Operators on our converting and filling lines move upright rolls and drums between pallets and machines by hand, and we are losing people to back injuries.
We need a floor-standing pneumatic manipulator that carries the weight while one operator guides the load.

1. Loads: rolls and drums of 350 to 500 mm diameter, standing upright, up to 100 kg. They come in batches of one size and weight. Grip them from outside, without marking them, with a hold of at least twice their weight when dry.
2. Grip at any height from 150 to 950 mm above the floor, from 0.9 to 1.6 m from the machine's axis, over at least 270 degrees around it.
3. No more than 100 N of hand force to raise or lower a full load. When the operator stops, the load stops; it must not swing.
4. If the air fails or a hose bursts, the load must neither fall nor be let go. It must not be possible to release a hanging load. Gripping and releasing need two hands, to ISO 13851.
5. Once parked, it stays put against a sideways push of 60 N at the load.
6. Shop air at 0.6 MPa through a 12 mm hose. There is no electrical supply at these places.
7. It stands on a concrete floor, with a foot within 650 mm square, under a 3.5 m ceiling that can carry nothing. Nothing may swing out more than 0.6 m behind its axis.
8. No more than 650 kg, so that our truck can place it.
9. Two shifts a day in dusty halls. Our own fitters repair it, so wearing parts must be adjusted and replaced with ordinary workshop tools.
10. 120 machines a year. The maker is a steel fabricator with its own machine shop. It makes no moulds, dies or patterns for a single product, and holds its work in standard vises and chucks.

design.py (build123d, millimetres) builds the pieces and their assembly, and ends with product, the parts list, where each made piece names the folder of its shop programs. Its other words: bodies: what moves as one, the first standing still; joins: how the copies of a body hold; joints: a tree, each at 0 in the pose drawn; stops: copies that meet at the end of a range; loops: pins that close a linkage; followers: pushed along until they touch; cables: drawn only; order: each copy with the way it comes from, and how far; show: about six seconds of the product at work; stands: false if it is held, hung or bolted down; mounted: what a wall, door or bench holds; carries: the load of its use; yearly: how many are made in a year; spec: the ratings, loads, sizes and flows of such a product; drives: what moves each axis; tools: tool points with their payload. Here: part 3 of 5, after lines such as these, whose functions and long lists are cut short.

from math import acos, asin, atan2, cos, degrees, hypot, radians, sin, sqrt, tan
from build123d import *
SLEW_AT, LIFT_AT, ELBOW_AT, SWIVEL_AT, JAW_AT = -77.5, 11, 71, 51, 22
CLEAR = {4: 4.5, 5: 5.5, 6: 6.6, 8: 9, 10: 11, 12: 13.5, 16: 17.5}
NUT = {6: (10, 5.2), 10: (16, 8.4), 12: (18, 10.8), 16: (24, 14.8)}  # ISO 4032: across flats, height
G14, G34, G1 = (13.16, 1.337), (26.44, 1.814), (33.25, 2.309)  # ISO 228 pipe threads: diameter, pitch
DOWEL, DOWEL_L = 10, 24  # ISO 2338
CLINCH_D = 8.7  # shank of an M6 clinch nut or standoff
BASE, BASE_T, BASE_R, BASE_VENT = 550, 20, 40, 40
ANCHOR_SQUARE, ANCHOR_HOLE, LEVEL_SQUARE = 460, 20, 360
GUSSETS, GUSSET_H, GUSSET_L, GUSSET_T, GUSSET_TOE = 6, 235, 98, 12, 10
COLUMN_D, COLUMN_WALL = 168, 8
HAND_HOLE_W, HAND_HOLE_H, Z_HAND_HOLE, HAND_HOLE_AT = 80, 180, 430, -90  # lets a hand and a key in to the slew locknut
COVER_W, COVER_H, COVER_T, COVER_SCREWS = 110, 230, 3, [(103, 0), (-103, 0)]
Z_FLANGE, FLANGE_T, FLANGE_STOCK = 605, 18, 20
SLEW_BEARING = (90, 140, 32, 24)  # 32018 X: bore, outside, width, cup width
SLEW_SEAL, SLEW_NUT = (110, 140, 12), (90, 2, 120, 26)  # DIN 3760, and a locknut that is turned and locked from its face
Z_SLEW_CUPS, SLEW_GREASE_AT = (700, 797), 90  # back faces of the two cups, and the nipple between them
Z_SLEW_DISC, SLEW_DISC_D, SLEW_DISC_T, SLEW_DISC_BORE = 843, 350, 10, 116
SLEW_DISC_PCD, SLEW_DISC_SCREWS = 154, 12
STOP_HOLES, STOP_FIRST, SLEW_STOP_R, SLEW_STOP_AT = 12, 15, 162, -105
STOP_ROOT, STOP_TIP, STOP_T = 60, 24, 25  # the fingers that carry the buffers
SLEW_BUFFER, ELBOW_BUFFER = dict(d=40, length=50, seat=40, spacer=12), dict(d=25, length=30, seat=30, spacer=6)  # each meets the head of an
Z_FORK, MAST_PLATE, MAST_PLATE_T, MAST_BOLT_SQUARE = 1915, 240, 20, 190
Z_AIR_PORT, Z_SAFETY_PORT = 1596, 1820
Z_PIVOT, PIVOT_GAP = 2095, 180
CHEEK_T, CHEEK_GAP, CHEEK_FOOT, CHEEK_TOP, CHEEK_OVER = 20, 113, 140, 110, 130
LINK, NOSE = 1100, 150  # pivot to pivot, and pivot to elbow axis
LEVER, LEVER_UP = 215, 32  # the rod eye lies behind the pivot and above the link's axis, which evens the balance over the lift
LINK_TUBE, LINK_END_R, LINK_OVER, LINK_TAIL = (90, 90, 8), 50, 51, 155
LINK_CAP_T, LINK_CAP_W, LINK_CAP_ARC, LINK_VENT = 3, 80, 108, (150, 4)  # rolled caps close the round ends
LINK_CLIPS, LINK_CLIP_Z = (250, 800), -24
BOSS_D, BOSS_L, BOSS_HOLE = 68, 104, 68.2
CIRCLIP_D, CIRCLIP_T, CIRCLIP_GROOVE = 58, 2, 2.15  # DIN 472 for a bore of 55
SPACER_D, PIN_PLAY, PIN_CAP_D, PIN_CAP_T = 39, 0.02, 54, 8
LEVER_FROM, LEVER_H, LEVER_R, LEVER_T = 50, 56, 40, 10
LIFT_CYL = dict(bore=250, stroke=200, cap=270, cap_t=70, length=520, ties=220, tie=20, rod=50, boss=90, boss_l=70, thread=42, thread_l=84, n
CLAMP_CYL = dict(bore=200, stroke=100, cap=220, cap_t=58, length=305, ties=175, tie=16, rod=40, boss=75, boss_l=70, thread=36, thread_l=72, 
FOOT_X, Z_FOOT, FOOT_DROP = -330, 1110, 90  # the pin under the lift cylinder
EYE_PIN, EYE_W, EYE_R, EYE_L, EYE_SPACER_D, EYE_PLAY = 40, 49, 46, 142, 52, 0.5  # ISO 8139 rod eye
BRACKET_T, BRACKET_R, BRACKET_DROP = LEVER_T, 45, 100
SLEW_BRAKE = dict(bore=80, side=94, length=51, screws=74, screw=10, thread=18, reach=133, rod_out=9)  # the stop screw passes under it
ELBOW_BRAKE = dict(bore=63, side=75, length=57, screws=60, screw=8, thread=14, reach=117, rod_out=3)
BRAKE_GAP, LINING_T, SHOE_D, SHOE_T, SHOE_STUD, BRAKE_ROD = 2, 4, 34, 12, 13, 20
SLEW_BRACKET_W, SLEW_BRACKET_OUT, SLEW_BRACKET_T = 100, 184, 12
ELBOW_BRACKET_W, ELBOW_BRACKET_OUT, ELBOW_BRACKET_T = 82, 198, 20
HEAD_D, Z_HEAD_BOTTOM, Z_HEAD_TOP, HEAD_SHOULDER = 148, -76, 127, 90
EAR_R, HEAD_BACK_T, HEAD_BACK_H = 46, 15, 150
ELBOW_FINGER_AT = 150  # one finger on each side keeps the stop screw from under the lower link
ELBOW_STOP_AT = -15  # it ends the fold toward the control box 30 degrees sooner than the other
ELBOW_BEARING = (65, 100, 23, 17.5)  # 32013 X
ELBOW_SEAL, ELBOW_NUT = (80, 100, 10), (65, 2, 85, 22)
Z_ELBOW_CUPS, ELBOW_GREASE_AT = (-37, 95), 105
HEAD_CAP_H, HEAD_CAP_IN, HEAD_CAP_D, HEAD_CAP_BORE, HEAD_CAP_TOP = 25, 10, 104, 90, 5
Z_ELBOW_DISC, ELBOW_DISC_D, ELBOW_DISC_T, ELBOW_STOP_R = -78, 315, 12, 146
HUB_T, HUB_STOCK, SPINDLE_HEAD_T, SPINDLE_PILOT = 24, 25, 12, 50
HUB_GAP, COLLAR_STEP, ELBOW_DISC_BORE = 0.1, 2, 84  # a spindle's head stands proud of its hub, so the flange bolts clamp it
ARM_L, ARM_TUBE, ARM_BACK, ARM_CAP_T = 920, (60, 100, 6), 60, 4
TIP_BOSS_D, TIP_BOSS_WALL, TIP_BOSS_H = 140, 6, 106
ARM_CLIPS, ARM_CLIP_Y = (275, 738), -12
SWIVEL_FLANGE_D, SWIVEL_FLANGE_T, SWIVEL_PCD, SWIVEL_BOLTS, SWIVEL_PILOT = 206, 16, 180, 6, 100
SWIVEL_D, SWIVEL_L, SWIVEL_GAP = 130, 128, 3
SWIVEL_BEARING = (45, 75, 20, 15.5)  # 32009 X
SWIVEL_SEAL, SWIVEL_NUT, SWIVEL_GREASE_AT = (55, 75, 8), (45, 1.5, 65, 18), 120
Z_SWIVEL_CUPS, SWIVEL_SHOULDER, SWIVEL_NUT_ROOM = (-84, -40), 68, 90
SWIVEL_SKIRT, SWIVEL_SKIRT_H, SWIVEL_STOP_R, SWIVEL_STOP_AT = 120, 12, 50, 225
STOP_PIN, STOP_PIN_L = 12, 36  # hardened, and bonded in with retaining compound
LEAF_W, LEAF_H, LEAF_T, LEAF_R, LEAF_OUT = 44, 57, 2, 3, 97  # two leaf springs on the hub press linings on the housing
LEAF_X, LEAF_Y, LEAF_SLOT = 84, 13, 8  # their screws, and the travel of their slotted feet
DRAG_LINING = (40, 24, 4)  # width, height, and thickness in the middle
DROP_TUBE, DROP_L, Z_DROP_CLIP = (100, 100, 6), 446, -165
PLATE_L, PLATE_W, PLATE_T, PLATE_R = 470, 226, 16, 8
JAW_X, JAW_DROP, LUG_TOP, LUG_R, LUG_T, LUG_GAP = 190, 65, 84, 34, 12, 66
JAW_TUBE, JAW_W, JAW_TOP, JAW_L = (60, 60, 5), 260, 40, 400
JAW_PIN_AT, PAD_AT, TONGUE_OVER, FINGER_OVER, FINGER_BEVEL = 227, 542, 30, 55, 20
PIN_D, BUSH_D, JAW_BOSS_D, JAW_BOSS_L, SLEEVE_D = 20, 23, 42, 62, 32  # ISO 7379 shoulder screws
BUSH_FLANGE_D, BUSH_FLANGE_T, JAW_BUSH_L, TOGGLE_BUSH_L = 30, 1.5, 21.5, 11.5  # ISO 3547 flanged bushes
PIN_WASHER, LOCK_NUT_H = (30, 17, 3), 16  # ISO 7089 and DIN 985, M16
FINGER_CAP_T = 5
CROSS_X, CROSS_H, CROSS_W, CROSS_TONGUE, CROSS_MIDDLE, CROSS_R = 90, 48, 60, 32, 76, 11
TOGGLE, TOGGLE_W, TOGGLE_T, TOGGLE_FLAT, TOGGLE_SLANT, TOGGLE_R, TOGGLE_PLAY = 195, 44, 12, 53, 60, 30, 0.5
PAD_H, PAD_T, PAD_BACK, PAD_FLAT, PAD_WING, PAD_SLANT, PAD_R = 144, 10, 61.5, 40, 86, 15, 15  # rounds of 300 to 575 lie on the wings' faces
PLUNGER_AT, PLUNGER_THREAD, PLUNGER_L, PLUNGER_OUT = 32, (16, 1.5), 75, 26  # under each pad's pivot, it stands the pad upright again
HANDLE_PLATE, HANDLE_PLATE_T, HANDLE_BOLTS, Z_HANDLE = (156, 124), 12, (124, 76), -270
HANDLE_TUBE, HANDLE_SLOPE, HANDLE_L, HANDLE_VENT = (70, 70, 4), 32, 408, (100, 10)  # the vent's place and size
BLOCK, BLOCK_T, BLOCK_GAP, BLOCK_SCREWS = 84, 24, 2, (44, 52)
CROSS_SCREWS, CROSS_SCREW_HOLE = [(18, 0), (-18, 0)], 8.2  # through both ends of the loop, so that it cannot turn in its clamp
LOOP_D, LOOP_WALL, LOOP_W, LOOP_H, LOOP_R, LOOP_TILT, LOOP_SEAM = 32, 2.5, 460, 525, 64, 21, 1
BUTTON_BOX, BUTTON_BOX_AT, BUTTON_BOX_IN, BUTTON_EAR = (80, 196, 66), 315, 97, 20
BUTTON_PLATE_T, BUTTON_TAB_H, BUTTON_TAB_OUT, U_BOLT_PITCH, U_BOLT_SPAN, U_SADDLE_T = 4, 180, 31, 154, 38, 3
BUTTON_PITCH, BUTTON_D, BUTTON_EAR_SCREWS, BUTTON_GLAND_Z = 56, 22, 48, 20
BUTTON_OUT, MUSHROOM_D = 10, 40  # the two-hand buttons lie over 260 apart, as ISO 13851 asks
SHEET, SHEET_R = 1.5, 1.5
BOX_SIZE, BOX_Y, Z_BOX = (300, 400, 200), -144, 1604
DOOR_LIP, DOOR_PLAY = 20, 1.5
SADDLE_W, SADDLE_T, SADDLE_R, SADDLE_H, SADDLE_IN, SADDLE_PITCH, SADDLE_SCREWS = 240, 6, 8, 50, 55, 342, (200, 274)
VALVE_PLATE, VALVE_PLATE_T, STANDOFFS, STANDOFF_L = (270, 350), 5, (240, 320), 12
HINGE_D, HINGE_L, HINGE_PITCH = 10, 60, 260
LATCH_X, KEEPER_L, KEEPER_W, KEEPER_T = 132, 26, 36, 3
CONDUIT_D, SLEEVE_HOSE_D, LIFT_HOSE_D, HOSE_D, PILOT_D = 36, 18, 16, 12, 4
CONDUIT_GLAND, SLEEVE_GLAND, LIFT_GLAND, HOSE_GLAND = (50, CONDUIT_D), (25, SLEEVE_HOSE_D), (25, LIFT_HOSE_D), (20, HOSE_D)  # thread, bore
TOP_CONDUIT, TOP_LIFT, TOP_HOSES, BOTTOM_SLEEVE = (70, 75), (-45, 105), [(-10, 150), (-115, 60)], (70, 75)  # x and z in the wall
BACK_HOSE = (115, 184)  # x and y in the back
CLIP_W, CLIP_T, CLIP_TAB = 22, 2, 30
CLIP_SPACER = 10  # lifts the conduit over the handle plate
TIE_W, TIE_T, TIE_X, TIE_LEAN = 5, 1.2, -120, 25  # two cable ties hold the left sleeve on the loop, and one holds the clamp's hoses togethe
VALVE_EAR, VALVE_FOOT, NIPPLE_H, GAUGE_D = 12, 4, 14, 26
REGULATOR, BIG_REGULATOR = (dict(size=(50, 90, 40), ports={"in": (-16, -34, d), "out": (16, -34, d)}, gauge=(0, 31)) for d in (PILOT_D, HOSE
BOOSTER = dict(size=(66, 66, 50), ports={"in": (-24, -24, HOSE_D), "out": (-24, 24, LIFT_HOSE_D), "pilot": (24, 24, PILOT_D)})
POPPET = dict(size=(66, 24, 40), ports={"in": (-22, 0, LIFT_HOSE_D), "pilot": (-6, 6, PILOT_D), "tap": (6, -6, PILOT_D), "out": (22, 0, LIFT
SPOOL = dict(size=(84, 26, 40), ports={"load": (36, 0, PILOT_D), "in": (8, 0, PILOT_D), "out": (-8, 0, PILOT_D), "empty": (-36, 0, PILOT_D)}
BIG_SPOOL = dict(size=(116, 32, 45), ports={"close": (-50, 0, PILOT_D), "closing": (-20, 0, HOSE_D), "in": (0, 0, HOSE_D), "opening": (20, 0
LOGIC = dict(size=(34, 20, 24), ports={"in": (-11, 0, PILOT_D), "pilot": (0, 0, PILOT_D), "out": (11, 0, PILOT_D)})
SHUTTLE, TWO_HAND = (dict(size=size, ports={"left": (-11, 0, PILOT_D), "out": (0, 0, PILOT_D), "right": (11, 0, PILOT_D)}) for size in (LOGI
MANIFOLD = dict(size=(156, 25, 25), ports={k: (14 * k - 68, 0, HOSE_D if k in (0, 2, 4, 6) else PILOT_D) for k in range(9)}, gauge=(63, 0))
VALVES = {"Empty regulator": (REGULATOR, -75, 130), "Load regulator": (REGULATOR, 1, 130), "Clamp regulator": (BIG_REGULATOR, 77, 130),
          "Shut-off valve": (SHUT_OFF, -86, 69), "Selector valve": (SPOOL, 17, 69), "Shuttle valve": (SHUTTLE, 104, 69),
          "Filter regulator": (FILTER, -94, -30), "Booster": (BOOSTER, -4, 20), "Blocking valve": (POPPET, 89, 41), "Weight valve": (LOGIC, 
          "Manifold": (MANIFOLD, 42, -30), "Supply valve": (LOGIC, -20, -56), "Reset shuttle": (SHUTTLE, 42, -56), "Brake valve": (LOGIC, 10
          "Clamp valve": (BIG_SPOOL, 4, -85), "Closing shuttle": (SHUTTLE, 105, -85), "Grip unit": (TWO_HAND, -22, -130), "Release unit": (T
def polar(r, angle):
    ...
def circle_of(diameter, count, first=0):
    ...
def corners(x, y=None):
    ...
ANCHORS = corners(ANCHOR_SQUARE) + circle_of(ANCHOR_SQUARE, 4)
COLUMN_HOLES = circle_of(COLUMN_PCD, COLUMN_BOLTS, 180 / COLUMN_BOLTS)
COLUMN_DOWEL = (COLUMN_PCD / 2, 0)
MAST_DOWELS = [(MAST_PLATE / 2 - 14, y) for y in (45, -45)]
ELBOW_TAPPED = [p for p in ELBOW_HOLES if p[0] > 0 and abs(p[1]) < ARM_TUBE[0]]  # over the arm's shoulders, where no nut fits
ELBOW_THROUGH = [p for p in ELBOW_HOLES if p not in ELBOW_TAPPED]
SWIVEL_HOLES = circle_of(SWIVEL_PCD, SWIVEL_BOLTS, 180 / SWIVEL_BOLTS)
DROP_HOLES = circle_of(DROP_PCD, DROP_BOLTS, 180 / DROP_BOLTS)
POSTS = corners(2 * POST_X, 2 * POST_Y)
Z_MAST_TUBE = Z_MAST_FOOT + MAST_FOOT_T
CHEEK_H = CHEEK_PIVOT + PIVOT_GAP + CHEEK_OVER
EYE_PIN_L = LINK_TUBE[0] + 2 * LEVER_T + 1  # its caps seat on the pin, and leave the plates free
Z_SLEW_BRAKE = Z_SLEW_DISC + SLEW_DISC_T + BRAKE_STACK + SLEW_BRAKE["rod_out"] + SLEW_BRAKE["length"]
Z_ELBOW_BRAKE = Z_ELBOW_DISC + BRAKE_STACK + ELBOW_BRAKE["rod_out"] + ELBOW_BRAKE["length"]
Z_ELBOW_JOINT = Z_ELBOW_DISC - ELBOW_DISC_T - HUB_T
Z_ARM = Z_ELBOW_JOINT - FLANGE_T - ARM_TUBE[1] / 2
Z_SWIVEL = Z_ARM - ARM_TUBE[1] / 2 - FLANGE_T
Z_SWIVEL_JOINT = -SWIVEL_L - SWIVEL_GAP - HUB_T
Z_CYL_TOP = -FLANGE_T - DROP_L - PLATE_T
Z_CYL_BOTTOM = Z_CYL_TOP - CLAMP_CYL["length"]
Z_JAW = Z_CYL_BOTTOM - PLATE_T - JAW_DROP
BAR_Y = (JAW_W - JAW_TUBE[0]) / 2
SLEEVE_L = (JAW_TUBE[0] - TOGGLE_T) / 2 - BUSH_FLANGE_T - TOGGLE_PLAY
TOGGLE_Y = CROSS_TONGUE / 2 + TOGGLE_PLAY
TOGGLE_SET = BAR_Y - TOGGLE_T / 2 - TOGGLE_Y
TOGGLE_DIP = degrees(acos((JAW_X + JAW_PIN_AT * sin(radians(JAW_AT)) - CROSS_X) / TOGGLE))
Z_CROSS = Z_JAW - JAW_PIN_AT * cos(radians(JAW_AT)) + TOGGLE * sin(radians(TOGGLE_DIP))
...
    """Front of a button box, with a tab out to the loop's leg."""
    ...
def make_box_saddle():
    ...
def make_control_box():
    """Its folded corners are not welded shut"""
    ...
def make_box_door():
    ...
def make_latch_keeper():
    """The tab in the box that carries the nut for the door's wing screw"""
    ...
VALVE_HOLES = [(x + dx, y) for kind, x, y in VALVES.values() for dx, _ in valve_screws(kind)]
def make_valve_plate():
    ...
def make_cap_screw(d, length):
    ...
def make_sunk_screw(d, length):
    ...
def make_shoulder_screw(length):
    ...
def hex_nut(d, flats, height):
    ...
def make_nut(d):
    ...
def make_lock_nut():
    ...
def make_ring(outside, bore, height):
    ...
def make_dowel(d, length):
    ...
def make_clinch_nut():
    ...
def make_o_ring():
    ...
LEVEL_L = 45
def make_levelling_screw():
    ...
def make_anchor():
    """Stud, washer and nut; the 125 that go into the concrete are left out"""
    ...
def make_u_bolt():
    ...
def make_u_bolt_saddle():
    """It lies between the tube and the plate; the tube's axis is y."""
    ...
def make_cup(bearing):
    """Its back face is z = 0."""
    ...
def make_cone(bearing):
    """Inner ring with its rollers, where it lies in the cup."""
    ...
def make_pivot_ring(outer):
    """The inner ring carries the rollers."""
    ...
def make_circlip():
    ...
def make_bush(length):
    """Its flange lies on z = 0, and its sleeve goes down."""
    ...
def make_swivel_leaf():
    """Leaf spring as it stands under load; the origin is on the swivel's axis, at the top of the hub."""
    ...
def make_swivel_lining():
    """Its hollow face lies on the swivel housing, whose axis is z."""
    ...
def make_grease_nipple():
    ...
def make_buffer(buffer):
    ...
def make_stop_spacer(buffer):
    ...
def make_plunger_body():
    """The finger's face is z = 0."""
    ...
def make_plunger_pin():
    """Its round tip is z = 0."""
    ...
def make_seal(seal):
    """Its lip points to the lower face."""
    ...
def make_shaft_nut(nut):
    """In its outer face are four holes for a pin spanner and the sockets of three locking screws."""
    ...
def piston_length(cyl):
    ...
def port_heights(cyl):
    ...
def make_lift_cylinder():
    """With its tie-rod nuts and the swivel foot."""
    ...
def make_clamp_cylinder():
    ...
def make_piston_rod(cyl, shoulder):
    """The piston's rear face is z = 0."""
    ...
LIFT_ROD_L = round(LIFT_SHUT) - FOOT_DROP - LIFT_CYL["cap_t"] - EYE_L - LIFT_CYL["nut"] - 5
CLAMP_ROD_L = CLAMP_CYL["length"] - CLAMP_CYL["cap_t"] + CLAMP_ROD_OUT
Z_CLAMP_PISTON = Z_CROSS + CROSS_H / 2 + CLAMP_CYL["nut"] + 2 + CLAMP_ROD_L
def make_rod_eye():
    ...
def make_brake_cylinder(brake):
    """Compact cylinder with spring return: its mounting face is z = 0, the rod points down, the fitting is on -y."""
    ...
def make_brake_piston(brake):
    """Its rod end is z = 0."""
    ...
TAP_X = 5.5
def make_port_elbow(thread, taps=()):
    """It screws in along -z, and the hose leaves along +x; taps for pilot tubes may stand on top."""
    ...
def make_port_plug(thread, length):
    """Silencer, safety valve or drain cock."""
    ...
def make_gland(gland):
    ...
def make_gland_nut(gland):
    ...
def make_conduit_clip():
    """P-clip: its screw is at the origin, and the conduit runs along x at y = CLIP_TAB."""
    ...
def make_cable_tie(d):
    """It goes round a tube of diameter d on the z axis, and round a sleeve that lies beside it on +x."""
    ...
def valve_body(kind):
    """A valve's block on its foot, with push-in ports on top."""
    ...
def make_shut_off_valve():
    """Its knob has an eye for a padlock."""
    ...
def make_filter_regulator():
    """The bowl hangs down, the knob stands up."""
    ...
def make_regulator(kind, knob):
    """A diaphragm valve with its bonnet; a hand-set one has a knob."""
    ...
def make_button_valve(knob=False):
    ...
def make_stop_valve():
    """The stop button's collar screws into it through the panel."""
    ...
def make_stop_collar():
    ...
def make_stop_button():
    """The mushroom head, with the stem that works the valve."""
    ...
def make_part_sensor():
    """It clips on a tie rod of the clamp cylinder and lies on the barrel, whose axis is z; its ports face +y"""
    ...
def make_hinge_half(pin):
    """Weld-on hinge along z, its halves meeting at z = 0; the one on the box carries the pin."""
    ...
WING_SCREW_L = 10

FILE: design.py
def make_wing_screw():
    with BuildPart() as part:
        revolve(half_section(([(6, -WING_SCREW_L, 0.6), (6, 0), (26, 0), (26, 5, 1), (16, 5), (16, 12)], None)))
        with BuildSketch(Plane.XY.offset(9)):
            SlotOverall(48, 12, rotation=90)
        extrude(amount=15)
    return part.part


def make_supply_plug():
    """ISO 6150 B coupling plug with its push-in socket, along z."""
    return turned(([(20, 0, 1), (20, 30, 1), (14, 30), (14, 36), (11, 38), (11, 46), (12, 47), (12, 51), (8, 53), (8, 58)], [(6, 0), (6, 58)]))


# ================================================================ places
SIDE, FLIP, HERE = Rot(90, 0, 0), Rot(180, 0, 0), Pos()  # SIDE stands a flat piece upright, its z toward -y
BOTH = (HERE, FLIP)
MAST = Rot(0, 0, SLEW_AT)
HAND_HOLE = Pos(0, 0, Z_HAND_HOLE) * Rot(0, 0, HAND_HOLE_AT)
LOWER, UPPER = (MAST * Pos(0, 0, z) * Rot(0, -LIFT_AT, 0) for z in (Z_PIVOT, Z_PIVOT + PIVOT_GAP))
HEAD = MAST * Pos(LINK * cos(radians(LIFT_AT)) + NOSE, 0, Z_PIVOT + LINK * sin(radians(LIFT_AT)))
PIVOTS = [link * Pos(x, 0, 0) * SIDE for x in (0, LINK) for link in (LOWER, UPPER)]
LINK_ENDS = [LOWER * Rot(0, 0, 180), LOWER * Pos(LINK, 0, 0), UPPER * Pos(LINK, 0, 0)]
BARREL = MAST * Pos(FOOT_X, 0, Z_FOOT) * Rot(0, degrees(atan2(*ROD_EYE)), 0)
EYE = BARREL * Pos(0, 0, hypot(*ROD_EYE))
EYES = [BARREL * SIDE, EYE * SIDE]
LIFT_PORTS = [BARREL * Pos(0, LIFT_CYL["cap"] / 2, FOOT_DROP + z) * Rot(-90, 0, 0) * Rot(0, 0, 90) for z in port_heights(LIFT_CYL)]
MAST_PORTS = [MAST * radial(*place).location for place in ((COLUMN_D, 0, Z_AIR_PORT), (COLUMN_D, 180, Z_SAFETY_PORT), DRAIN)]
BRAKES = [MAST * Pos(SLEW_BRAKE["reach"], 0, Z_SLEW_BRAKE), HEAD * Pos(0, -ELBOW_BRAKE["reach"], Z_ELBOW_BRAKE) * Rot(0, 0, -90)]
BRAKE_RODS = [place * Pos(0, 0, -brake["length"] - brake["rod_out"]) for place, brake in zip(BRAKES, (SLEW_BRAKE, ELBOW_BRAKE))]
ARM = HEAD * Rot(0, 0, ELBOW_AT)
SWIVEL = ARM * Pos(ARM_L, 0, Z_SWIVEL)
SLEW_FINGER = MAST * Rot(0, 0, 180) * Pos(0, 0, Z_SLEW_FINGER)
ELBOW_FINGERS = [HEAD * Rot(0, 0, a) * Pos(0, 0, Z_HEAD_BOTTOM) for a in (-ELBOW_FINGER_AT, ELBOW_FINGER_AT)]
BUFFERS = [finger * Pos(r, side * STOP_TIP / 2, STOP_T / 2) * Rot(-90 * side, 0, 0) for finger, r, side in (
    (SLEW_FINGER, SLEW_BUFFER_R, -1), (SLEW_FINGER, SLEW_BUFFER_R, 1), (ELBOW_FINGERS[0], ELBOW_BUFFER_R, 1), (ELBOW_FINGERS[1], ELBOW_BUFFER_R, -1))]
SLEW_STOP, ELBOW_STOP = Pos(*polar(SLEW_STOP_R, SLEW_STOP_AT), Z_SLEW_DISC + SLEW_DISC_T), ARM * Pos(*polar(ELBOW_STOP_R, ELBOW_STOP_AT), Z_ELBOW_DISC)
NIPPLES = [base * radial(*place).location for base, place in ((HERE, SLEW_GREASE), (HEAD, ELBOW_GREASE), (SWIVEL, SWIVEL_GREASE))]
TOOL = SWIVEL * Pos(0, 0, Z_SWIVEL_JOINT) * Rot(0, 0, SWIVEL_AT)
HALVES = [TOOL, TOOL * Rot(0, 0, 180)]
CLAMP = TOOL * Pos(0, 0, Z_CYL_TOP) * Rot(0, 180, 0)
CLAMP_PORTS = [CLAMP * Pos(0, CLAMP_CYL["cap"] / 2, z) * Rot(-90, 0, 0) for z in port_heights(CLAMP_CYL)]
SENSOR = CLAMP * Pos(0, 0, CLAMP_CYL["cap_t"] + piston_length(CLAMP_CYL) / 2)
JAWS = [half * Pos(JAW_X, 0, Z_JAW) * Rot(0, -JAW_AT, 0) for half in HALVES]
PADS = [jaw * Pos(0, 0, -PAD_AT) * Rot(0, JAW_AT, 0) for jaw in JAWS]
PAD_BACKS = [place * Plane((-PAD_BACK, 0, 0), x_dir=(0, 1, 0), z_dir=(-1, 0, 0)).location for place in PADS]
PLUNGERS = [jaw * Pos(-JAW_TUBE[0] / 2, 0, -PAD_AT - PLUNGER_AT) * Rot(0, -90, 0) for jaw in JAWS]
DOWN = Plane((0, 0, 0), x_dir=(0, 0, -1), z_dir=(0, -1, 0)).location  # a jaw's tube with x down the jaw and y outward
FINGER_ENDS = [jaw * Pos(0, 0, -PAD_AT - FINGER_OVER) * Rot(0, 180 - FINGER_BEVEL, 0) for jaw in JAWS]
JAW_BOSSES = [jaw * Pos(0, 0, -z) * SIDE for jaw in JAWS for z in (0, PAD_AT)]
BAR_PINS = [jaw * Pos(0, y, -JAW_PIN_AT) * SIDE for jaw in JAWS for y in (-BAR_Y, BAR_Y)]
CROSS_PINS = [half * Pos(CROSS_X, 0, Z_CROSS) * Rot(0, TOGGLE_DIP, 0) * SIDE for half in HALVES]
TOGGLES = [pin * side * Pos(0, 0, TOGGLE_Y) for pin in CROSS_PINS for side in BOTH]
TOGGLE_EYES = [Pos(0, 0, TOGGLE_T), Pos(TOGGLE, 0, TOGGLE_SET) * FLIP]  # each bush has its flange on the side that the joggle pulls its eye to
LONG_PINS = [pin * side for pin, side in zip(JAW_BOSSES, (HERE, HERE, FLIP, FLIP))]  # all pin heads are on the side away from the handle
SHORT_PINS = [pin * side for pin, side in zip(BAR_PINS + CROSS_PINS, (HERE, HERE, FLIP, FLIP, HERE, FLIP))]
LONG_PIN_L, SHORT_PIN_L = LUG_GAP + 2 * LUG_T, JAW_TUBE[0]
HANDLE = TOOL * Pos(0, 0, Z_HANDLE) * SIDE
HANDLE_ARM = TOOL * Pos(0, DROP_TUBE[1] / 2 + HANDLE_PLATE_T, Z_HANDLE) * Rot(-HANDLE_SLOPE, 0, 0)
LOOP_CLAMP = HANDLE_ARM * Pos(0, HANDLE_L + BLOCK_T + BLOCK_GAP / 2, 0) * SIDE
LOOP = LOOP_CLAMP * LOOP_LEAN
BUTTON_PLACES = [LOOP * Pos(side * (LOOP_W / 2 - BUTTON_BOX_IN), -BUTTON_BOX_AT, LOOP_D / 2 + U_SADDLE_T) for side in (-1, 1)]
BUTTON_PLATES = [BUTTON_PLACES[0], BUTTON_PLACES[1] * Rot(0, 0, 180)]
BUTTON_BOXES = [place * Pos(0, 0, BUTTON_PLATE_T + BUTTON_BOX[2]) * Rot(0, 180, 0) for place in BUTTON_PLACES]
BUTTONS = [place * Pos(side * BUTTON_OUT, y, BUTTON_PLATE_T) * FLIP for place, side in zip(BUTTON_PLACES, (-1, 1)) for y in BUTTON_YS]  # two-hand, load, stop; grip, release, brakes
U_BOLTS = [plate * Pos(-BUTTON_BOX_IN, y, -LOOP_D / 2 - U_SADDLE_T) for plate in BUTTON_PLATES for y in (U_BOLT_PITCH / 2, -U_BOLT_PITCH / 2)]
BOX = MAST * Pos(0, BOX_Y, Z_BOX) * SIDE
VALVE_FACE = BOX * Pos(0, 0, STANDOFF_L + VALVE_PLATE_T)
VALVE_AT = {name: VALVE_FACE * Pos(x, y, 0) for name, (_, x, y) in VALVES.items()}
HINGES = [BOX * Pos(-DOOR_SIZE[0] / 2 - HINGE_D / 2 - 0.5, y, Z_DOOR - DOOR_LIP) * Rot(-90, 0, 0) for y in (HINGE_PITCH / 2, -HINGE_PITCH / 2)]
CONDUIT_OUT = BOX * Pos(TOP_CONDUIT[0], BOX_SIZE[1] / 2, TOP_CONDUIT[1]) * Rot(-90, 0, 0)
HOSES_OUT = [BOX * Pos(x, BOX_SIZE[1] / 2, z) * Rot(-90, 0, 0) for x, z in TOP_HOSES] + [BOX * Pos(*BACK_HOSE, 0) * FLIP]
LIFT_OUT = BOX * Pos(TOP_LIFT[0], BOX_SIZE[1] / 2, TOP_LIFT[1]) * Rot(-90, 0, 0)
SLEEVES_OUT = [BOX * Pos(BOTTOM_SLEEVE[0], -BOX_SIZE[1] / 2, BOTTOM_SLEEVE[1]) * SIDE] + [box * Pos(0, BUTTON_BOX[1] / 2, BUTTON_GLAND_Z) * Rot(-90, 0, 0) for box in BUTTON_BOXES]
INSIDE = Pos(0, 0, -SHEET) * FLIP  # a gland's nut
CLIPS = ([UPPER * Pos(x, -LINK_TUBE[0] / 2, LINK_CLIP_Z) * SIDE for x in LINK_CLIPS] + [ARM * Pos(x, ARM_CLIP_Y, Z_ARM + ARM_TUBE[1] / 2) for x in ARM_CLIPS]
         + [TOOL * Pos(-CLIP_TAB, -DROP_TUBE[1] / 2 - CLIP_SPACER, Z_DROP_CLIP) * SIDE * Rot(0, 0, -90)])
SUPPLY_PLUG = Pos(775, 880, 10) * Rot(0, 0, 80) * Rot(0, 90, 0)
TIE_TURN = Rot(0, -90, 0) * Rot(0, 0, -TIE_LEAN)
LOOP_TIES = [LOOP * Pos(TIE_X, 0, 0) * TIE_TURN, LOOP * Pos(LOOP_R - LOOP_W / 2, -LOOP_R, 0) * Rot(0, 0, 45) * Pos(0, LOOP_R, 0) * TIE_TURN]
HOSE_TIE = TOOL * Pos(-100, 262, -590) * FLIP


def spread(place, points, z=0):
    return [place * Pos(x, y, z) for x, y in points]


def cups(place, heights):
    """Two tapered roller bearings back to back: the lower one, then the upper one."""
    return [place * Pos(0, 0, heights[0]) * FLIP, place * Pos(0, 0, heights[1])]


def plates(place, gap, thickness):
    """Two upright plates on either side of a gap: the one on -y, then the one on +y."""
    return [place * SIDE * Pos(0, 0, z) for z in (gap / 2, -gap / 2 - thickness)]


if __name__ == "__main__":
    gusset, column_flange, mast_plate, cheek, bracket = make_gusset(), make_column_flange(), make_mast_plate(), make_fork_cheek(), make_cylinder_bracket()
    stop_pin, saddle, shoe, boss, lever_plate = make_dowel(STOP_PIN - PIN_PLAY, STOP_PIN_L), make_box_saddle(), make_brake_shoe(), make_pivot_boss(), make_lever_plate()
    pivot_pin, cylinder_pin, inner_spacer, outer_spacer, eye_spacer = make_pivot_pin(), make_cylinder_pin(), make_inner_spacer(), make_outer_spacer(), make_eye_spacer()
    pin_cap, ear, post, lug, toggle = make_pin_cap(), make_head_ear(), make_post(), make_jaw_lug(), make_toggle_link()
    left_bar, right_bar, cross_bar, tongue, finger = make_left_side_bar(), make_right_side_bar(), make_cross_bar(), make_jaw_tongue(), make_jaw_finger()
    jaw_boss, bar_sleeve, pad, pad_lug, handle_plate = make_jaw_boss(), make_bar_sleeve(), make_pad(), make_pad_lug(), make_handle_plate()
    button_box, button_plate, pad_facing, wing_facing, u_saddle = make_button_box(), make_button_plate(), make_pad_facing(), make_wing_facing(), make_u_bolt_saddle()
    screw = {size: make_cap_screw(*size) for size in ((4, 6), (5, 10), (6, 8), (6, 10), (6, 12), (6, 20), (8, 10), (8, 30), (8, 40), (8, 50), (10, 25), (10, 35), (10, 140),
                                                       (12, 30), (12, 35), (12, 40), (12, 80), (16, 35), (16, 60), (16, 65))}
    sunk = {size: make_sunk_screw(*size) for size in ((6, 20), (12, 50), (12, 80))}
    nut = {d: make_nut(d) for d in NUT}
    cup, cone = ({b: make(b) for b in (SLEW_BEARING, ELBOW_BEARING, SWIVEL_BEARING)} for make in (make_cup, make_cone))
    inner_ring, outer_ring, dowel, anchor, leveller = make_pivot_ring(False), make_pivot_ring(True), make_dowel(DOWEL, DOWEL_L), make_anchor(), make_levelling_screw()
    long_pin, short_pin, lock_nut, u_bolt, clip = make_shoulder_screw(LONG_PIN_L), make_shoulder_screw(SHORT_PIN_L), make_lock_nut(), make_u_bolt(), make_conduit_clip()
    long_bush, short_bush, pin_washer, buffer, nipple = make_bush(JAW_BUSH_L), make_bush(TOGGLE_BUSH_L), make_ring(*PIN_WASHER), make_buffer(ELBOW_BUFFER), make_grease_nipple()
    plunger_body, plunger_pin, plunger_nut, slew_buffer = make_plunger_body(), make_plunger_pin(), hex_nut(16, NUT[16][0], 8), make_buffer(SLEW_BUFFER)
    circlip, link_cap, finger_cap, elbow_finger = make_circlip(), make_link_cap(), make_finger_cap(), make_elbow_finger()
    swivel_leaf, swivel_lining = make_swivel_leaf(), make_swivel_lining()
    lining, standoff, bezel, button = make_ring(SHOE_D, 0, LINING_T), make_ring(CLINCH_D, 6, STANDOFF_L), make_ring(30, BUTTON_D, 9), make_button_valve()
    gland, gland_nut = ({g: make(g) for g in (CONDUIT_GLAND, SLEEVE_GLAND, LIFT_GLAND, HOSE_GLAND)} for make in (make_gland, make_gland_nut))
    regulator, logic, shuttle, two_hand = make_regulator(REGULATOR, True), valve_body(LOGIC), valve_body(SHUTTLE), valve_body(TWO_HAND)
    hinge_pin, hinge_eye = make_hinge_half(True), make_hinge_half(False)

    assembly = Compound(children=[
        HERE * make_base_plate(),  # Base plate-1
        Pos(0, 0, BASE_T) * make_pedestal_tube(),  # Pedestal tube-1
        HAND_HOLE * make_hand_hole_cover(),  # Hand hole cover-1
        *[place * screw[6, 10] for place in spread(HAND_HOLE * radial(COLUMN_D + 2 * COVER_T, 0, 0).location, COVER_SCREWS)],  # Cover screw
        *[Rot(0, 0, k * 360 / GUSSETS) * Pos(COLUMN_D / 2, GUSSET_T / 2, BASE_T) * SIDE * gusset for k in range(GUSSETS)],  # Gusset
        *[Pos(0, 0, Z_FLANGE) * side * column_flange for side in (FLIP, HERE)],  # Column flange
        *[place * anchor for place in spread(HERE, ANCHORS)],  # Floor anchor
        *[place * leveller for place in spread(HERE, corners(LEVEL_SQUARE), LEVEL_L)],  # Levelling screw
        *[place * nut[16] for place in spread(HERE, corners(LEVEL_SQUARE), BASE_T)],  # Levelling nut
        Pos(*COLUMN_DOWEL, Z_FLANGE - DOWEL_L / 2) * dowel,  # Column dowel-1
        *[place * screw[16, 60] for place in spread(HERE, COLUMN_HOLES, Z_FLANGE + FLANGE_T)],  # Column screw
        *[place * FLIP * nut[16] for place in spread(HERE, COLUMN_HOLES, Z_FLANGE - FLANGE_T)],  # Column nut
        HERE * make_slew_housing(),  # Slew housing-1
        *[place * cup[SLEW_BEARING] for place in cups(HERE, Z_SLEW_CUPS)],  # Slew cup
        *[place * cone[SLEW_BEARING] for place in cups(MAST, Z_SLEW_CUPS)],  # Slew cone

        Pos(0, 0, Z_SLEW_DISC - SLEW_SEAL[2]) * make_seal(SLEW_SEAL),  # Slew seal-1
        Pos(0, 0, Z_SLEW_DISC) * make_slew_disc(),  # Slew disc-1
        *[place * sunk[6, 20] for place in spread(HERE, circle_of(SLEW_DISC_PCD, SLEW_DISC_SCREWS), Z_SLEW_DISC + SLEW_DISC_T)],  # Disc screw
        SLEW_STOP * make_stop_spacer(SLEW_BUFFER),  # Slew stop spacer-1
        SLEW_STOP * Pos(0, 0, SLEW_BUFFER["spacer"]) * screw[12, 35],  # Slew stop screw-1
        SLEW_STOP * Pos(0, 0, -SLEW_DISC_T) * FLIP * nut[12],  # Slew stop nut-1
        *[place * nipple for place in NIPPLES],  # Grease nipple
        SUPPLY_PLUG * make_supply_plug(),  # Supply plug-1

        MAST * make_slew_spindle(),  # Slew spindle-1
        MAST * Pos(0, 0, SLEW_CONES[0]) * FLIP * make_shaft_nut(SLEW_NUT),  # Slew locknut-1
        MAST * Pos(0, 0, Z_MAST_TUBE) * make_mast_tube(),  # Mast tube-1
        SLEW_FINGER * make_slew_finger(),  # Slew finger-1
        *[place * slew_buffer for place in BUFFERS[:2]],  # Slew buffer
        *[MAST * Pos(0, 0, z) * mast_plate for z in (Z_FORK - MAST_PLATE_T, Z_FORK)],  # Mast plate
        *[place * dowel for place in spread(MAST, MAST_DOWELS, Z_FORK - DOWEL_L / 2)],  # Fork dowel
        *[place * screw[16, 65] for place in spread(MAST, corners(MAST_BOLT_SQUARE), Z_FORK + MAST_PLATE_T)],  # Fork screw
        *[place * FLIP * nut[16] for place in spread(MAST, corners(MAST_BOLT_SQUARE), Z_FORK - MAST_PLATE_T)],  # Fork nut
        *[place * cheek for place in plates(MAST * Pos(0, 0, Z_FORK + MAST_PLATE_T), CHEEK_GAP, CHEEK_T)],  # Fork cheek
        MAST * Pos(0, 0, Z_FORK + MAST_PLATE_T + CHEEK_H) * make_fork_cap(),  # Fork cap-1
        *[place * bracket for place in plates(MAST * Pos(FOOT_X, 0, Z_FOOT), LINK_TUBE[0], BRACKET_T)],  # Cylinder bracket
        MAST * Pos(0, 0, Z_SLEW_BRAKE) * make_slew_brake_bracket(),  # Slew brake bracket-1
        MAST * Pos(0, 0, Z_SLEW_DISC + SLEW_DISC_T + BRAKE_GAP + LINING_T) * make_slew_shoe_guide(),  # Slew shoe guide-1
        BRAKES[0] * make_brake_cylinder(SLEW_BRAKE),  # Slew brake cylinder-1
        BRAKE_RODS[0] * make_brake_piston(SLEW_BRAKE),  # Slew brake piston-1
        *[place * screw[10, 25] for place in spread(BRAKES[0], corners(SLEW_BRAKE["screws"]), SLEW_BRACKET_T)],  # Slew brake screw
        *[place * Pos(0, 0, -SHOE_T) * shoe for place in BRAKE_RODS],  # Brake shoe
        *[place * Pos(0, 0, -SHOE_T - LINING_T) * lining for place in BRAKE_RODS],  # Brake lining
        MAST_PORTS[0] * make_port_elbow(G14),  # Reservoir elbow-1
        MAST_PORTS[1] * make_port_plug(G14, 50),  # Safety valve-1
        MAST_PORTS[2] * make_port_plug(G14, 24),  # Drain cock-1

        *[MAST * Pos(0, 0, Z_BOX) * Rot(0, a, 0) * Pos(0, 0, -SADDLE_PITCH / 2) * saddle for a in (0, 180)],  # Box saddle
        BOX * make_control_box(),  # Control box-1
        BOX * Pos(BOX_SIZE[0] / 2 - SHEET, 0, BOX_SIZE[2] - KEEPER_T) * make_latch_keeper(),  # Latch keeper-1
        BOX * Pos(LATCH_X, 0, BOX_SIZE[2] - KEEPER_T) * FLIP * make_clinch_nut(),  # Latch nut-1
        *[place * screw[6, 8] for place in spread(BOX, corners(*SADDLE_SCREWS), SHEET)],  # Box screw
        *[place * standoff for place in spread(BOX, corners(*STANDOFFS))],  # Standoff
        BOX * Pos(0, 0, STANDOFF_L) * make_valve_plate(),  # Valve plate-1
        *[place * screw[6, 12] for place in spread(VALVE_FACE, corners(*STANDOFFS))],  # Plate screw
        VALVE_AT["Filter regulator"] * make_filter_regulator(),  # Filter regulator-1
        VALVE_AT["Shut-off valve"] * make_shut_off_valve(),  # Shut-off valve-1
        VALVE_AT["Manifold"] * valve_body(MANIFOLD),  # Manifold-1
        VALVE_AT["Supply valve"] * logic,  # Supply valve-1
        VALVE_AT["Empty regulator"] * regulator,  # Empty regulator-1
        VALVE_AT["Load regulator"] * regulator,  # Load regulator-1
        VALVE_AT["Selector valve"] * valve_body(SPOOL),  # Selector valve-1
        VALVE_AT["Shuttle valve"] * shuttle,  # Shuttle valve-1
        VALVE_AT["Booster"] * make_regulator(BOOSTER, False),  # Booster-1
        VALVE_AT["Blocking valve"] * valve_body(POPPET),  # Blocking valve-1
        VALVE_AT["Weight valve"] * logic,  # Weight valve-1
        VALVE_AT["Clamp regulator"] * make_regulator(BIG_REGULATOR, True),  # Clamp regulator-1
        VALVE_AT["Clamp valve"] * valve_body(BIG_SPOOL),  # Clamp valve-1
        VALVE_AT["Grip valve"] * logic,  # Grip valve-1
        VALVE_AT["Grip unit"] * two_hand,  # Grip unit-1
        VALVE_AT["Release unit"] * two_hand,  # Release unit-1
        VALVE_AT["Closing shuttle"] * shuttle,  # Closing shuttle-1
        VALVE_AT["Reset shuttle"] * shuttle,  # Reset shuttle-1
        VALVE_AT["Brake valve"] * logic,  # Brake valve-1
        *[place * screw[5, 10] for place in spread(VALVE_FACE, VALVE_HOLES, VALVE_FOOT)],  # Valve screw
        CONDUIT_OUT * gland[CONDUIT_GLAND],  # Conduit gland-1
        CONDUIT_OUT * INSIDE * gland_nut[CONDUIT_GLAND],  # Conduit gland nut-1
        *[place * gland[HOSE_GLAND] for place in HOSES_OUT],  # Hose gland
        *[place * INSIDE * gland_nut[HOSE_GLAND] for place in HOSES_OUT],  # Hose gland nut
        LIFT_OUT * gland[LIFT_GLAND],  # Lift gland-1
        LIFT_OUT * INSIDE * gland_nut[LIFT_GLAND],  # Lift gland nut-1
        *[place * gland[SLEEVE_GLAND] for place in SLEEVES_OUT],  # Sleeve gland
        *[place * INSIDE * gland_nut[SLEEVE_GLAND] for place in SLEEVES_OUT],  # Sleeve gland nut
        BOX * Pos(0, 0, Z_DOOR) * FLIP * make_box_door(),  # Box door-1
        *[place * hinge_pin for place in HINGES],  # Hinge pin half
        *[place * hinge_eye for place in HINGES],  # Hinge eye half
        BOX * Pos(LATCH_X, 0, Z_DOOR) * make_wing_screw(),  # Wing screw-1

        LOWER * make_lower_link(),  # Lower link-1
        UPPER * make_upper_link(),  # Upper link-1
        *[end * Rot(0, LINK_CAP_ARC / 2 - 90, 0) * Pos(0, 0, -LINK_END_R - LINK_CAP_T) * link_cap for end in LINK_ENDS],  # Link cap
        *[place * lever_plate for place in plates(UPPER * Pos(-LEVER, 0, LEVER_UP), LINK_TUBE[0], LEVER_T)],  # Lever plate
        *[place * boss for place in PIVOTS],  # Pivot boss
        *[place * side * Pos(0, 0, BOSS_SEAT) * outer_ring for place in PIVOTS for side in BOTH],  # Pivot outer ring
        *[place * side * Pos(0, 0, BOSS_SEAT) * inner_ring for place in PIVOTS for side in BOTH],  # Pivot inner ring
        *[place * side * Pos(0, 0, CIRCLIP_SEAT - CIRCLIP_T) * circlip for place in PIVOTS for side in BOTH],  # Circlip
        *[place * inner_spacer for place in PIVOTS],  # Inner spacer
        *[place * side * Pos(0, 0, BOSS_L / 2) * outer_spacer for place in PIVOTS for side in BOTH],  # Outer spacer
        *[place * pivot_pin for place in PIVOTS],  # Pivot pin
        *[place * cylinder_pin for place in EYES],  # Cylinder pin
        *[place * side * Pos(0, 0, (EYE_W + EYE_PLAY) / 2) * eye_spacer for place in EYES for side in BOTH],  # Eye spacer
        *[place * side * Pos(0, 0, (PIVOT_W if place in PIVOTS else EYE_PIN_L) / 2) * pin_cap for place in PIVOTS + EYES for side in BOTH],  # Pin cap
        *[place * side * Pos(0, 0, (PIVOT_W if place in PIVOTS else EYE_PIN_L) / 2 + PIN_CAP_T) * screw[12, 30] for place in PIVOTS + EYES for side in BOTH],  # Pin screw
        BARREL * Pos(0, 0, FOOT_DROP) * make_lift_cylinder(),  # Lift cylinder-1
        EYE * Pos(0, 0, FOOT_DROP + LIFT_CYL["cap_t"] - LIFT_SHUT) * make_piston_rod(LIFT_CYL, LIFT_ROD_L),  # Lift rod-1
        EYE * Pos(0, 0, -EYE_L - LIFT_CYL["nut"]) * hex_nut(LIFT_CYL["thread"], 65, LIFT_CYL["nut"]),  # Lift rod nut-1
        EYE * make_rod_eye(),  # Rod eye-1
        LIFT_PORTS[0] * make_port_plug(G1, 30),  # Silencer-1
        LIFT_PORTS[1] * make_port_elbow(G1),  # Air fuse-1

        HEAD * make_head_housing(),  # Head housing-1
        HEAD * Pos(-HEAD_D / 2, 0, 10 - EAR_R) * Rot(0, 0, -90) * SIDE * make_head_back(),  # Head back-1
        *[place * ear for place in plates(HEAD * Pos(-NOSE, 0, 0), CHEEK_GAP, CHEEK_T)],  # Head ear
        *[place * elbow_finger for place in ELBOW_FINGERS],  # Elbow finger
        *[place * buffer for place in BUFFERS[2:]],  # Buffer
        HEAD * Rot(0, 0, -90) * Pos(0, 0, Z_ELBOW_BRAKE) * make_elbow_brake_bracket(),  # Elbow brake bracket-1
        HEAD * Rot(0, 0, -90) * Pos(0, 0, Z_ELBOW_DISC + BRAKE_GAP + LINING_T) * make_elbow_shoe_guide(),  # Elbow shoe guide-1
        BRAKES[1] * make_brake_cylinder(ELBOW_BRAKE),  # Elbow brake cylinder-1
        BRAKE_RODS[1] * make_brake_piston(ELBOW_BRAKE),  # Elbow brake piston-1
        *[place * screw[8, 30] for place in spread(BRAKES[1], corners(ELBOW_BRAKE["screws"]), ELBOW_BRACKET_T)],  # Elbow brake screw
        HEAD * Pos(0, 0, Z_HEAD_TOP) * make_head_cap(),  # Head cap-1
        HEAD * Pos(0, 0, Z_HEAD_TOP - HEAD_CAP_IN / 2) * make_o_ring(),  # Cap ring-1
        *[place * cup[ELBOW_BEARING] for place in cups(HEAD, Z_ELBOW_CUPS)],  # Elbow cup
        *[place * cone[ELBOW_BEARING] for place in cups(ARM, Z_ELBOW_CUPS)],  # Elbow cone
        HEAD * Pos(0, 0, Z_HEAD_BOTTOM + ELBOW_SEAL[2]) * FLIP * make_seal(ELBOW_SEAL),  # Elbow seal-1
        ARM * make_elbow_spindle(),  # Elbow spindle-1
        ARM * Pos(0, 0, ELBOW_CONES[1]) * make_shaft_nut(ELBOW_NUT),  # Elbow locknut-1
        ARM * Pos(0, 0, Z_ELBOW_JOINT + HUB_GAP) * make_elbow_hub(),  # Elbow hub-1
        ARM * Pos(0, 0, Z_ELBOW_JOINT + HUB_T) * make_elbow_disc(),  # Elbow disc-1
        ELBOW_STOP * make_stop_spacer(ELBOW_BUFFER),  # Stop spacer-1
        ELBOW_STOP * Pos(0, 0, ELBOW_BUFFER["spacer"]) * screw[12, 30],  # Elbow stop screw-1
        ELBOW_STOP * Pos(0, 0, -ELBOW_DISC_T) * FLIP * nut[12],  # Elbow stop nut-1
        ARM * Pos(0, 0, Z_ELBOW_JOINT) * FLIP * make_elbow_flange(),  # Elbow flange-1
        *[place * sunk[12, 80] for place in spread(ARM, ELBOW_THROUGH, Z_ELBOW_DISC)],  # Elbow bolt
        *[place * FLIP * nut[12] for place in spread(ARM, ELBOW_THROUGH, Z_ELBOW_JOINT - FLANGE_T)],  # Elbow nut
        *[place * sunk[12, 50] for place in spread(ARM, ELBOW_TAPPED, Z_ELBOW_DISC)],  # Elbow screw
        ARM * Pos(0, 0, Z_ARM) * make_arm_tube(),  # Arm tube-1
        ARM * Pos(-ARM_BACK - ARM_CAP_T, 0, Z_ARM) * Plane.YZ.location * make_arm_cap(),  # Arm cap-1
        SWIVEL * Pos(0, 0, FLANGE_T) * make_tip_boss(),  # Tip boss-1
        SWIVEL * Pos(0, 0, FLANGE_T + TIP_BOSS_H) * make_tip_cap(),  # Tip cap-1
        SWIVEL * make_tip_flange(),  # Tip flange-1
        SWIVEL * make_swivel_housing(),  # Swivel housing-1
        *[place * screw[12, 80] for place in spread(SWIVEL, SWIVEL_HOLES, FLANGE_T)],  # Swivel bolt
        *[place * FLIP * nut[12] for place in spread(SWIVEL, SWIVEL_HOLES, -SWIVEL_FLANGE_T)],  # Swivel nut
        *[place * cup[SWIVEL_BEARING] for place in cups(SWIVEL, Z_SWIVEL_CUPS)],  # Swivel cup
        *[place * cone[SWIVEL_BEARING] for place in cups(SWIVEL, Z_SWIVEL_CUPS)],  # Swivel cone
        SWIVEL * Pos(0, 0, Z_SKIRT + SWIVEL_SEAL[2]) * FLIP * make_seal(SWIVEL_SEAL),  # Swivel seal-1
        SWIVEL * Pos(*polar(SWIVEL_STOP_R, SWIVEL_STOP_AT), -SWIVEL_L) * stop_pin,  # Stop pin-1
        TOOL * Pos(SWIVEL_STOP_R, 0, HUB_GAP) * stop_pin,  # Stop pin-2
        SWIVEL * make_swivel_spindle(),  # Swivel spindle-1
        SWIVEL * Pos(0, 0, SWIVEL_CONES[1]) * make_shaft_nut(SWIVEL_NUT),  # Swivel locknut-1
        TOOL * Pos(0, 0, HUB_GAP) * make_swivel_hub(),  # Swivel hub-1
        *[half * Pos(0, 0, HUB_T) * swivel_leaf for half in HALVES],  # Swivel leaf
        *[half * Pos(0, 0, HUB_T + LEAF_H - DRAG_LINING[1]) * swivel_lining for half in HALVES],  # Swivel lining
        *[place * screw[6, 12] for place in spread(TOOL, corners(2 * LEAF_X, 2 * LEAF_Y), HUB_T + LEAF_T)],  # Leaf screw
        *[place * clip for place in CLIPS],  # Conduit clip
        *[place * Pos(0, 0, 2 * CLIP_T) * screw[6, 10] for place in CLIPS[:-1]],  # Clip screw
        CLIPS[-1] * Pos(0, 0, -CLIP_SPACER) * make_ring(15, CLEAR[6], CLIP_SPACER),  # Clip spacer-1
        CLIPS[-1] * Pos(0, 0, 2 * CLIP_T) * screw[6, 20],  # Long clip screw-1

        TOOL * FLIP * make_drop_flange(),  # Drop flange-1
        *[place * screw[12, 40] for place in spread(TOOL * FLIP, DROP_HOLES, FLANGE_T)],  # Drop screw
        TOOL * Pos(0, 0, -FLANGE_T - DROP_L) * make_drop_tube(),  # Drop tube-1
        TOOL * Pos(0, 0, Z_CYL_TOP) * make_top_plate(),  # Top plate-1
        TOOL * Pos(0, 0, Z_CYL_BOTTOM - PLATE_T) * make_bottom_plate(),  # Bottom plate-1
        *[place * lug for half in HALVES for place in plates(half * Pos(JAW_X, 0, Z_JAW), LUG_GAP, LUG_T)],  # Jaw lug
        *[place * post for place in spread(TOOL, POSTS, Z_CYL_BOTTOM)],  # Post
        *[place * screw[10, 35] for face in (TOOL * Pos(0, 0, Z_CYL_TOP), TOOL * Pos(0, 0, Z_CYL_BOTTOM) * FLIP) for place in spread(face, POSTS, PLATE_T)],  # Post screw
        *[place * screw[16, 35] for face in (TOOL * Pos(0, 0, Z_CYL_TOP), TOOL * Pos(0, 0, Z_CYL_BOTTOM) * FLIP) for place in spread(face, corners(CLAMP_CYL["ties"]), PLATE_T)],  # Cylinder screw
        CLAMP * make_clamp_cylinder(),  # Clamp cylinder-1
        TOOL * Pos(0, 0, Z_CLAMP_PISTON) * FLIP * make_piston_rod(CLAMP_CYL, CLAMP_ROD_L),  # Clamp rod-1
        CLAMP_PORTS[0] * make_port_elbow(G34, [-TAP_X]),  # Clamp elbow-1
        CLAMP_PORTS[1] * make_port_elbow(G34, [-TAP_X, TAP_X]),  # Holding valve-1
        SENSOR * make_part_sensor(),  # Part sensor-1
        TOOL * Pos(0, 0, Z_CROSS + CROSS_H / 2) * hex_nut(CLAMP_CYL["thread"], 55, CLAMP_CYL["nut"]),  # Clamp rod nut-1
        TOOL * Pos(0, 0, Z_CROSS) * make_crosshead(),  # Crosshead-1
        *[place * toggle for place in TOGGLES],  # Toggle link
        *[place * eye * short_bush for place in TOGGLES for eye in TOGGLE_EYES],  # Toggle bush
        *[jaw * Pos(0, -BAR_Y, -BAR_TOP) * DOWN * Rot(90, 0, 0) * left_bar for jaw in JAWS],  # Left side bar
        *[jaw * Pos(0, BAR_Y, -BAR_TOP) * DOWN * Rot(-90, 0, 0) * right_bar for jaw in JAWS],  # Right side bar
        *[jaw * Pos(0, 0, -JAW_TOP - JAW_L / 2) * side * Pos(0, -BAR_Y, SIDE_BAR_L / 2) * Plane.YZ.location * cross_bar for jaw in JAWS for side in BOTH],  # Cross bar
        *[jaw * Pos(0, 0, TONGUE_OVER) * DOWN * tongue for jaw in JAWS],  # Jaw tongue
        *[jaw * Pos(0, 0, -JAW_TOP - JAW_L) * DOWN * finger for jaw in JAWS],  # Jaw finger
        *[place * finger_cap for place in FINGER_ENDS],  # Finger cap
        *[place * Pos(0, 0, FINGER_CAP_T) * screw[8, 10] for place in FINGER_ENDS],  # Vent screw
        *[place * jaw_boss for place in JAW_BOSSES],  # Jaw boss
        *[place * side * Pos(0, 0, JAW_BOSS_L / 2) * long_bush for place in JAW_BOSSES for side in BOTH],  # Jaw bush
        *[place * side * Pos(0, 0, JAW_TUBE[0] / 2 - SLEEVE_L) * bar_sleeve for place in BAR_PINS for side in BOTH],  # Bar sleeve
        *[place * pad for place in PAD_BACKS],  # Pad
        *[place * Pos(0, 0, PAD_T) * pad_facing for place in PAD_BACKS],  # Pad facing
        *[place * Rot(0, 0, a) * WING_ROOT * Pos(0, 0, PAD_T) * wing_facing for place in PAD_BACKS for a in (0, 180)],  # Wing facing
        *[place * SIDE * side * Pos(0, 0, LUG_GAP / 2) * pad_lug for place in PADS for side in BOTH],  # Pad lug
        *[place * plunger_body for place in PLUNGERS],  # Plunger body
        *[place * Pos(0, 0, PLUNGER_TIP) * plunger_pin for place in PLUNGERS],  # Plunger pin
        *[place * plunger_nut for place in PLUNGERS],  # Plunger nut
        *[place * Pos(0, 0, LONG_PIN_L / 2) * long_pin for place in LONG_PINS],  # Long pin
        *[place * Pos(0, 0, SHORT_PIN_L / 2) * short_pin for place in SHORT_PINS],  # Short pin
        *[place * FLIP * Pos(0, 0, LONG_PIN_L / 2) * lock_nut for place in LONG_PINS],  # Long pin nut
        *[place * FLIP * Pos(0, 0, SHORT_PIN_L / 2) * pin_washer for place in SHORT_PINS[4:]],  # Pin washer
        *[place * FLIP * Pos(0, 0, SHORT_PIN_L / 2 + (PIN_WASHER[2] if place in SHORT_PINS[4:] else 0)) * lock_nut for place in SHORT_PINS],  # Short pin nut

        *[HANDLE * side * Pos(0, 0, DROP_TUBE[1] / 2) * handle_plate for side in BOTH],  # Handle plate
        *[place * screw[10, 140] for place in spread(HANDLE, corners(*HANDLE_BOLTS), DROP_TUBE[1] / 2 + HANDLE_PLATE_T)],  # Handle bolt
        *[place * nut[10] for place in spread(HANDLE * FLIP, corners(*HANDLE_BOLTS), DROP_TUBE[1] / 2 + HANDLE_PLATE_T)],  # Handle nut
        HANDLE_ARM * Plane((0, 0, 0), x_dir=(0, 1, 0), z_dir=(-1, 0, 0)).location * make_handle_arm(),  # Handle arm-1
        LOOP_CLAMP * make_loop_seat(),  # Loop seat-1
        LOOP_CLAMP * FLIP * make_loop_cap(),  # Loop cap-1
        *[place * screw[8, 40] for place in spread(LOOP_CLAMP * FLIP, corners(*BLOCK_SCREWS), BLOCK_T + BLOCK_GAP / 2)],  # Loop screw
        *[place * screw[8, 50] for place in spread(LOOP_CLAMP * FLIP, CROSS_SCREWS, BLOCK_T + BLOCK_GAP / 2)],  # Loop cross screw
        LOOP * make_handle_loop(),  # Handle loop-1

        *[place * make_cable_tie(LOOP_D) for place in LOOP_TIES],  # Loop tie
        HOSE_TIE * make_cable_tie(SLEEVE_HOSE_D + 0.6),  # Hose tie-1
        *[place * button_plate for place in BUTTON_PLATES],  # Button plate
        *[place * button_box for place in BUTTON_BOXES],  # Button box
        *[place * screw[4, 6] for plate in BUTTON_PLACES for place in spread(plate, corners(BUTTON_EAR_SCREWS, 2 * BUTTON_EAR_Y), BUTTON_PLATE_T + SHEET)],  # Button box screw
        *[BUTTONS[k] * button for k in (0, 1, 3, 4)],  # Button valve
        BUTTONS[2] * make_stop_valve(),  # Stop valve-1
        BUTTONS[2] * make_stop_collar(),  # Stop collar-1
        BUTTONS[2] * make_stop_button(),  # Stop button-1
        BUTTONS[5] * make_button_valve(True),  # Brake switch-1
        *[place * Pos(0, 0, BUTTON_PLATE_T) * bezel for place in BUTTONS[:2] + BUTTONS[3:]],  # Button bezel
        *[place * u_bolt for place in U_BOLTS],  # U-bolt
        *[place * u_saddle for place in U_BOLTS],  # U-bolt saddle
        *[place * nut[6] for plate in BUTTON_PLATES for place in spread(plate, U_BOLT_HOLES, BUTTON_PLATE_T)],  # U-bolt nut
    ])


# ================================================================ the product
def at(place, x=0, y=0, z=0):
    return [round(v, 3) for v in (place * Pos(x, y, z)).position]


def way(place, x=0, y=0, z=0):
    return [round(v, 6) for v in ((place * Pos(x, y, z)).position - place.position).normalized()]


def copies(name, first, last=None):
    """Copies 1 to first, or first to last."""
    return [f"{name}-{k}" for k in (range(first, last + 1) if last else range(1, first + 1))]


def one(*names):
    return [f"{name}-1" for name in names]


S235, S355, TURNING, PIN_STEEL, SHEET_STEEL, STAINLESS = "mild steel S235", "structural steel S355", "free-cutting steel 11SMnPb30", "alloy steel 42CrMo4", "steel DC01", "stainless steel 304"
YELLOW, GREY, ZINC, BLACK, STEEL, ALLOY = "#dcb626 paint", "#c4c5c3 paint", "zinc steel", "blackened steel", "steel", "aluminium"
MADE = {
    (S235, YELLOW): ["Base plate", "Gusset", "Column flange", "Slew finger", "Elbow finger", "Fork cap", "Slew brake bracket", "Elbow brake bracket", "Box saddle", "Head back", "Arm cap", "Finger cap",
                     "Handle plate", "Handle arm", "Loop seat", "Loop cap", "Handle loop", "Slew shoe guide", "Elbow shoe guide", "Link cap", "Tip cap", "Hand hole cover"],
    (S355, YELLOW): ["Pedestal tube", "Slew housing", "Slew spindle", "Mast tube", "Mast plate", "Cylinder bracket", "Fork cheek", "Lower link", "Upper link", "Lever plate", "Pivot boss", "Head housing", "Head ear", "Elbow flange", "Arm tube",
                     "Tip boss", "Tip flange", "Drop flange", "Drop tube", "Top plate", "Bottom plate", "Jaw lug", "Left side bar", "Right side bar", "Cross bar", "Jaw tongue", "Jaw finger", "Jaw boss", "Bar sleeve"],
    (S235, ZINC): ["Elbow disc", "Valve plate"],
    (S355, ZINC): ["Slew disc", "Elbow hub", "Swivel housing", "Swivel hub", "Crosshead", "Pad", "Pad lug"],
    (PIN_STEEL, ZINC): ["Toggle link"],
    (TURNING, ZINC): ["Brake shoe", "Inner spacer", "Outer spacer", "Eye spacer"],
    (TURNING, BLACK): ["Pin cap"],
    (TURNING, "chrome"): ["Post"],
    (PIN_STEEL, STEEL): ["Pivot pin", "Cylinder pin", "Elbow spindle", "Swivel spindle"],
    (SHEET_STEEL, GREY): ["Control box", "Box door", "Latch keeper"],
    ("rubber", "#787f7c rubber"): ["Pad facing", "Wing facing"],
    (STAINLESS, "stainless steel"): ["Button box", "Button plate"],
    ("acetal (POM)", "black plastic"): ["Head cap"],
}
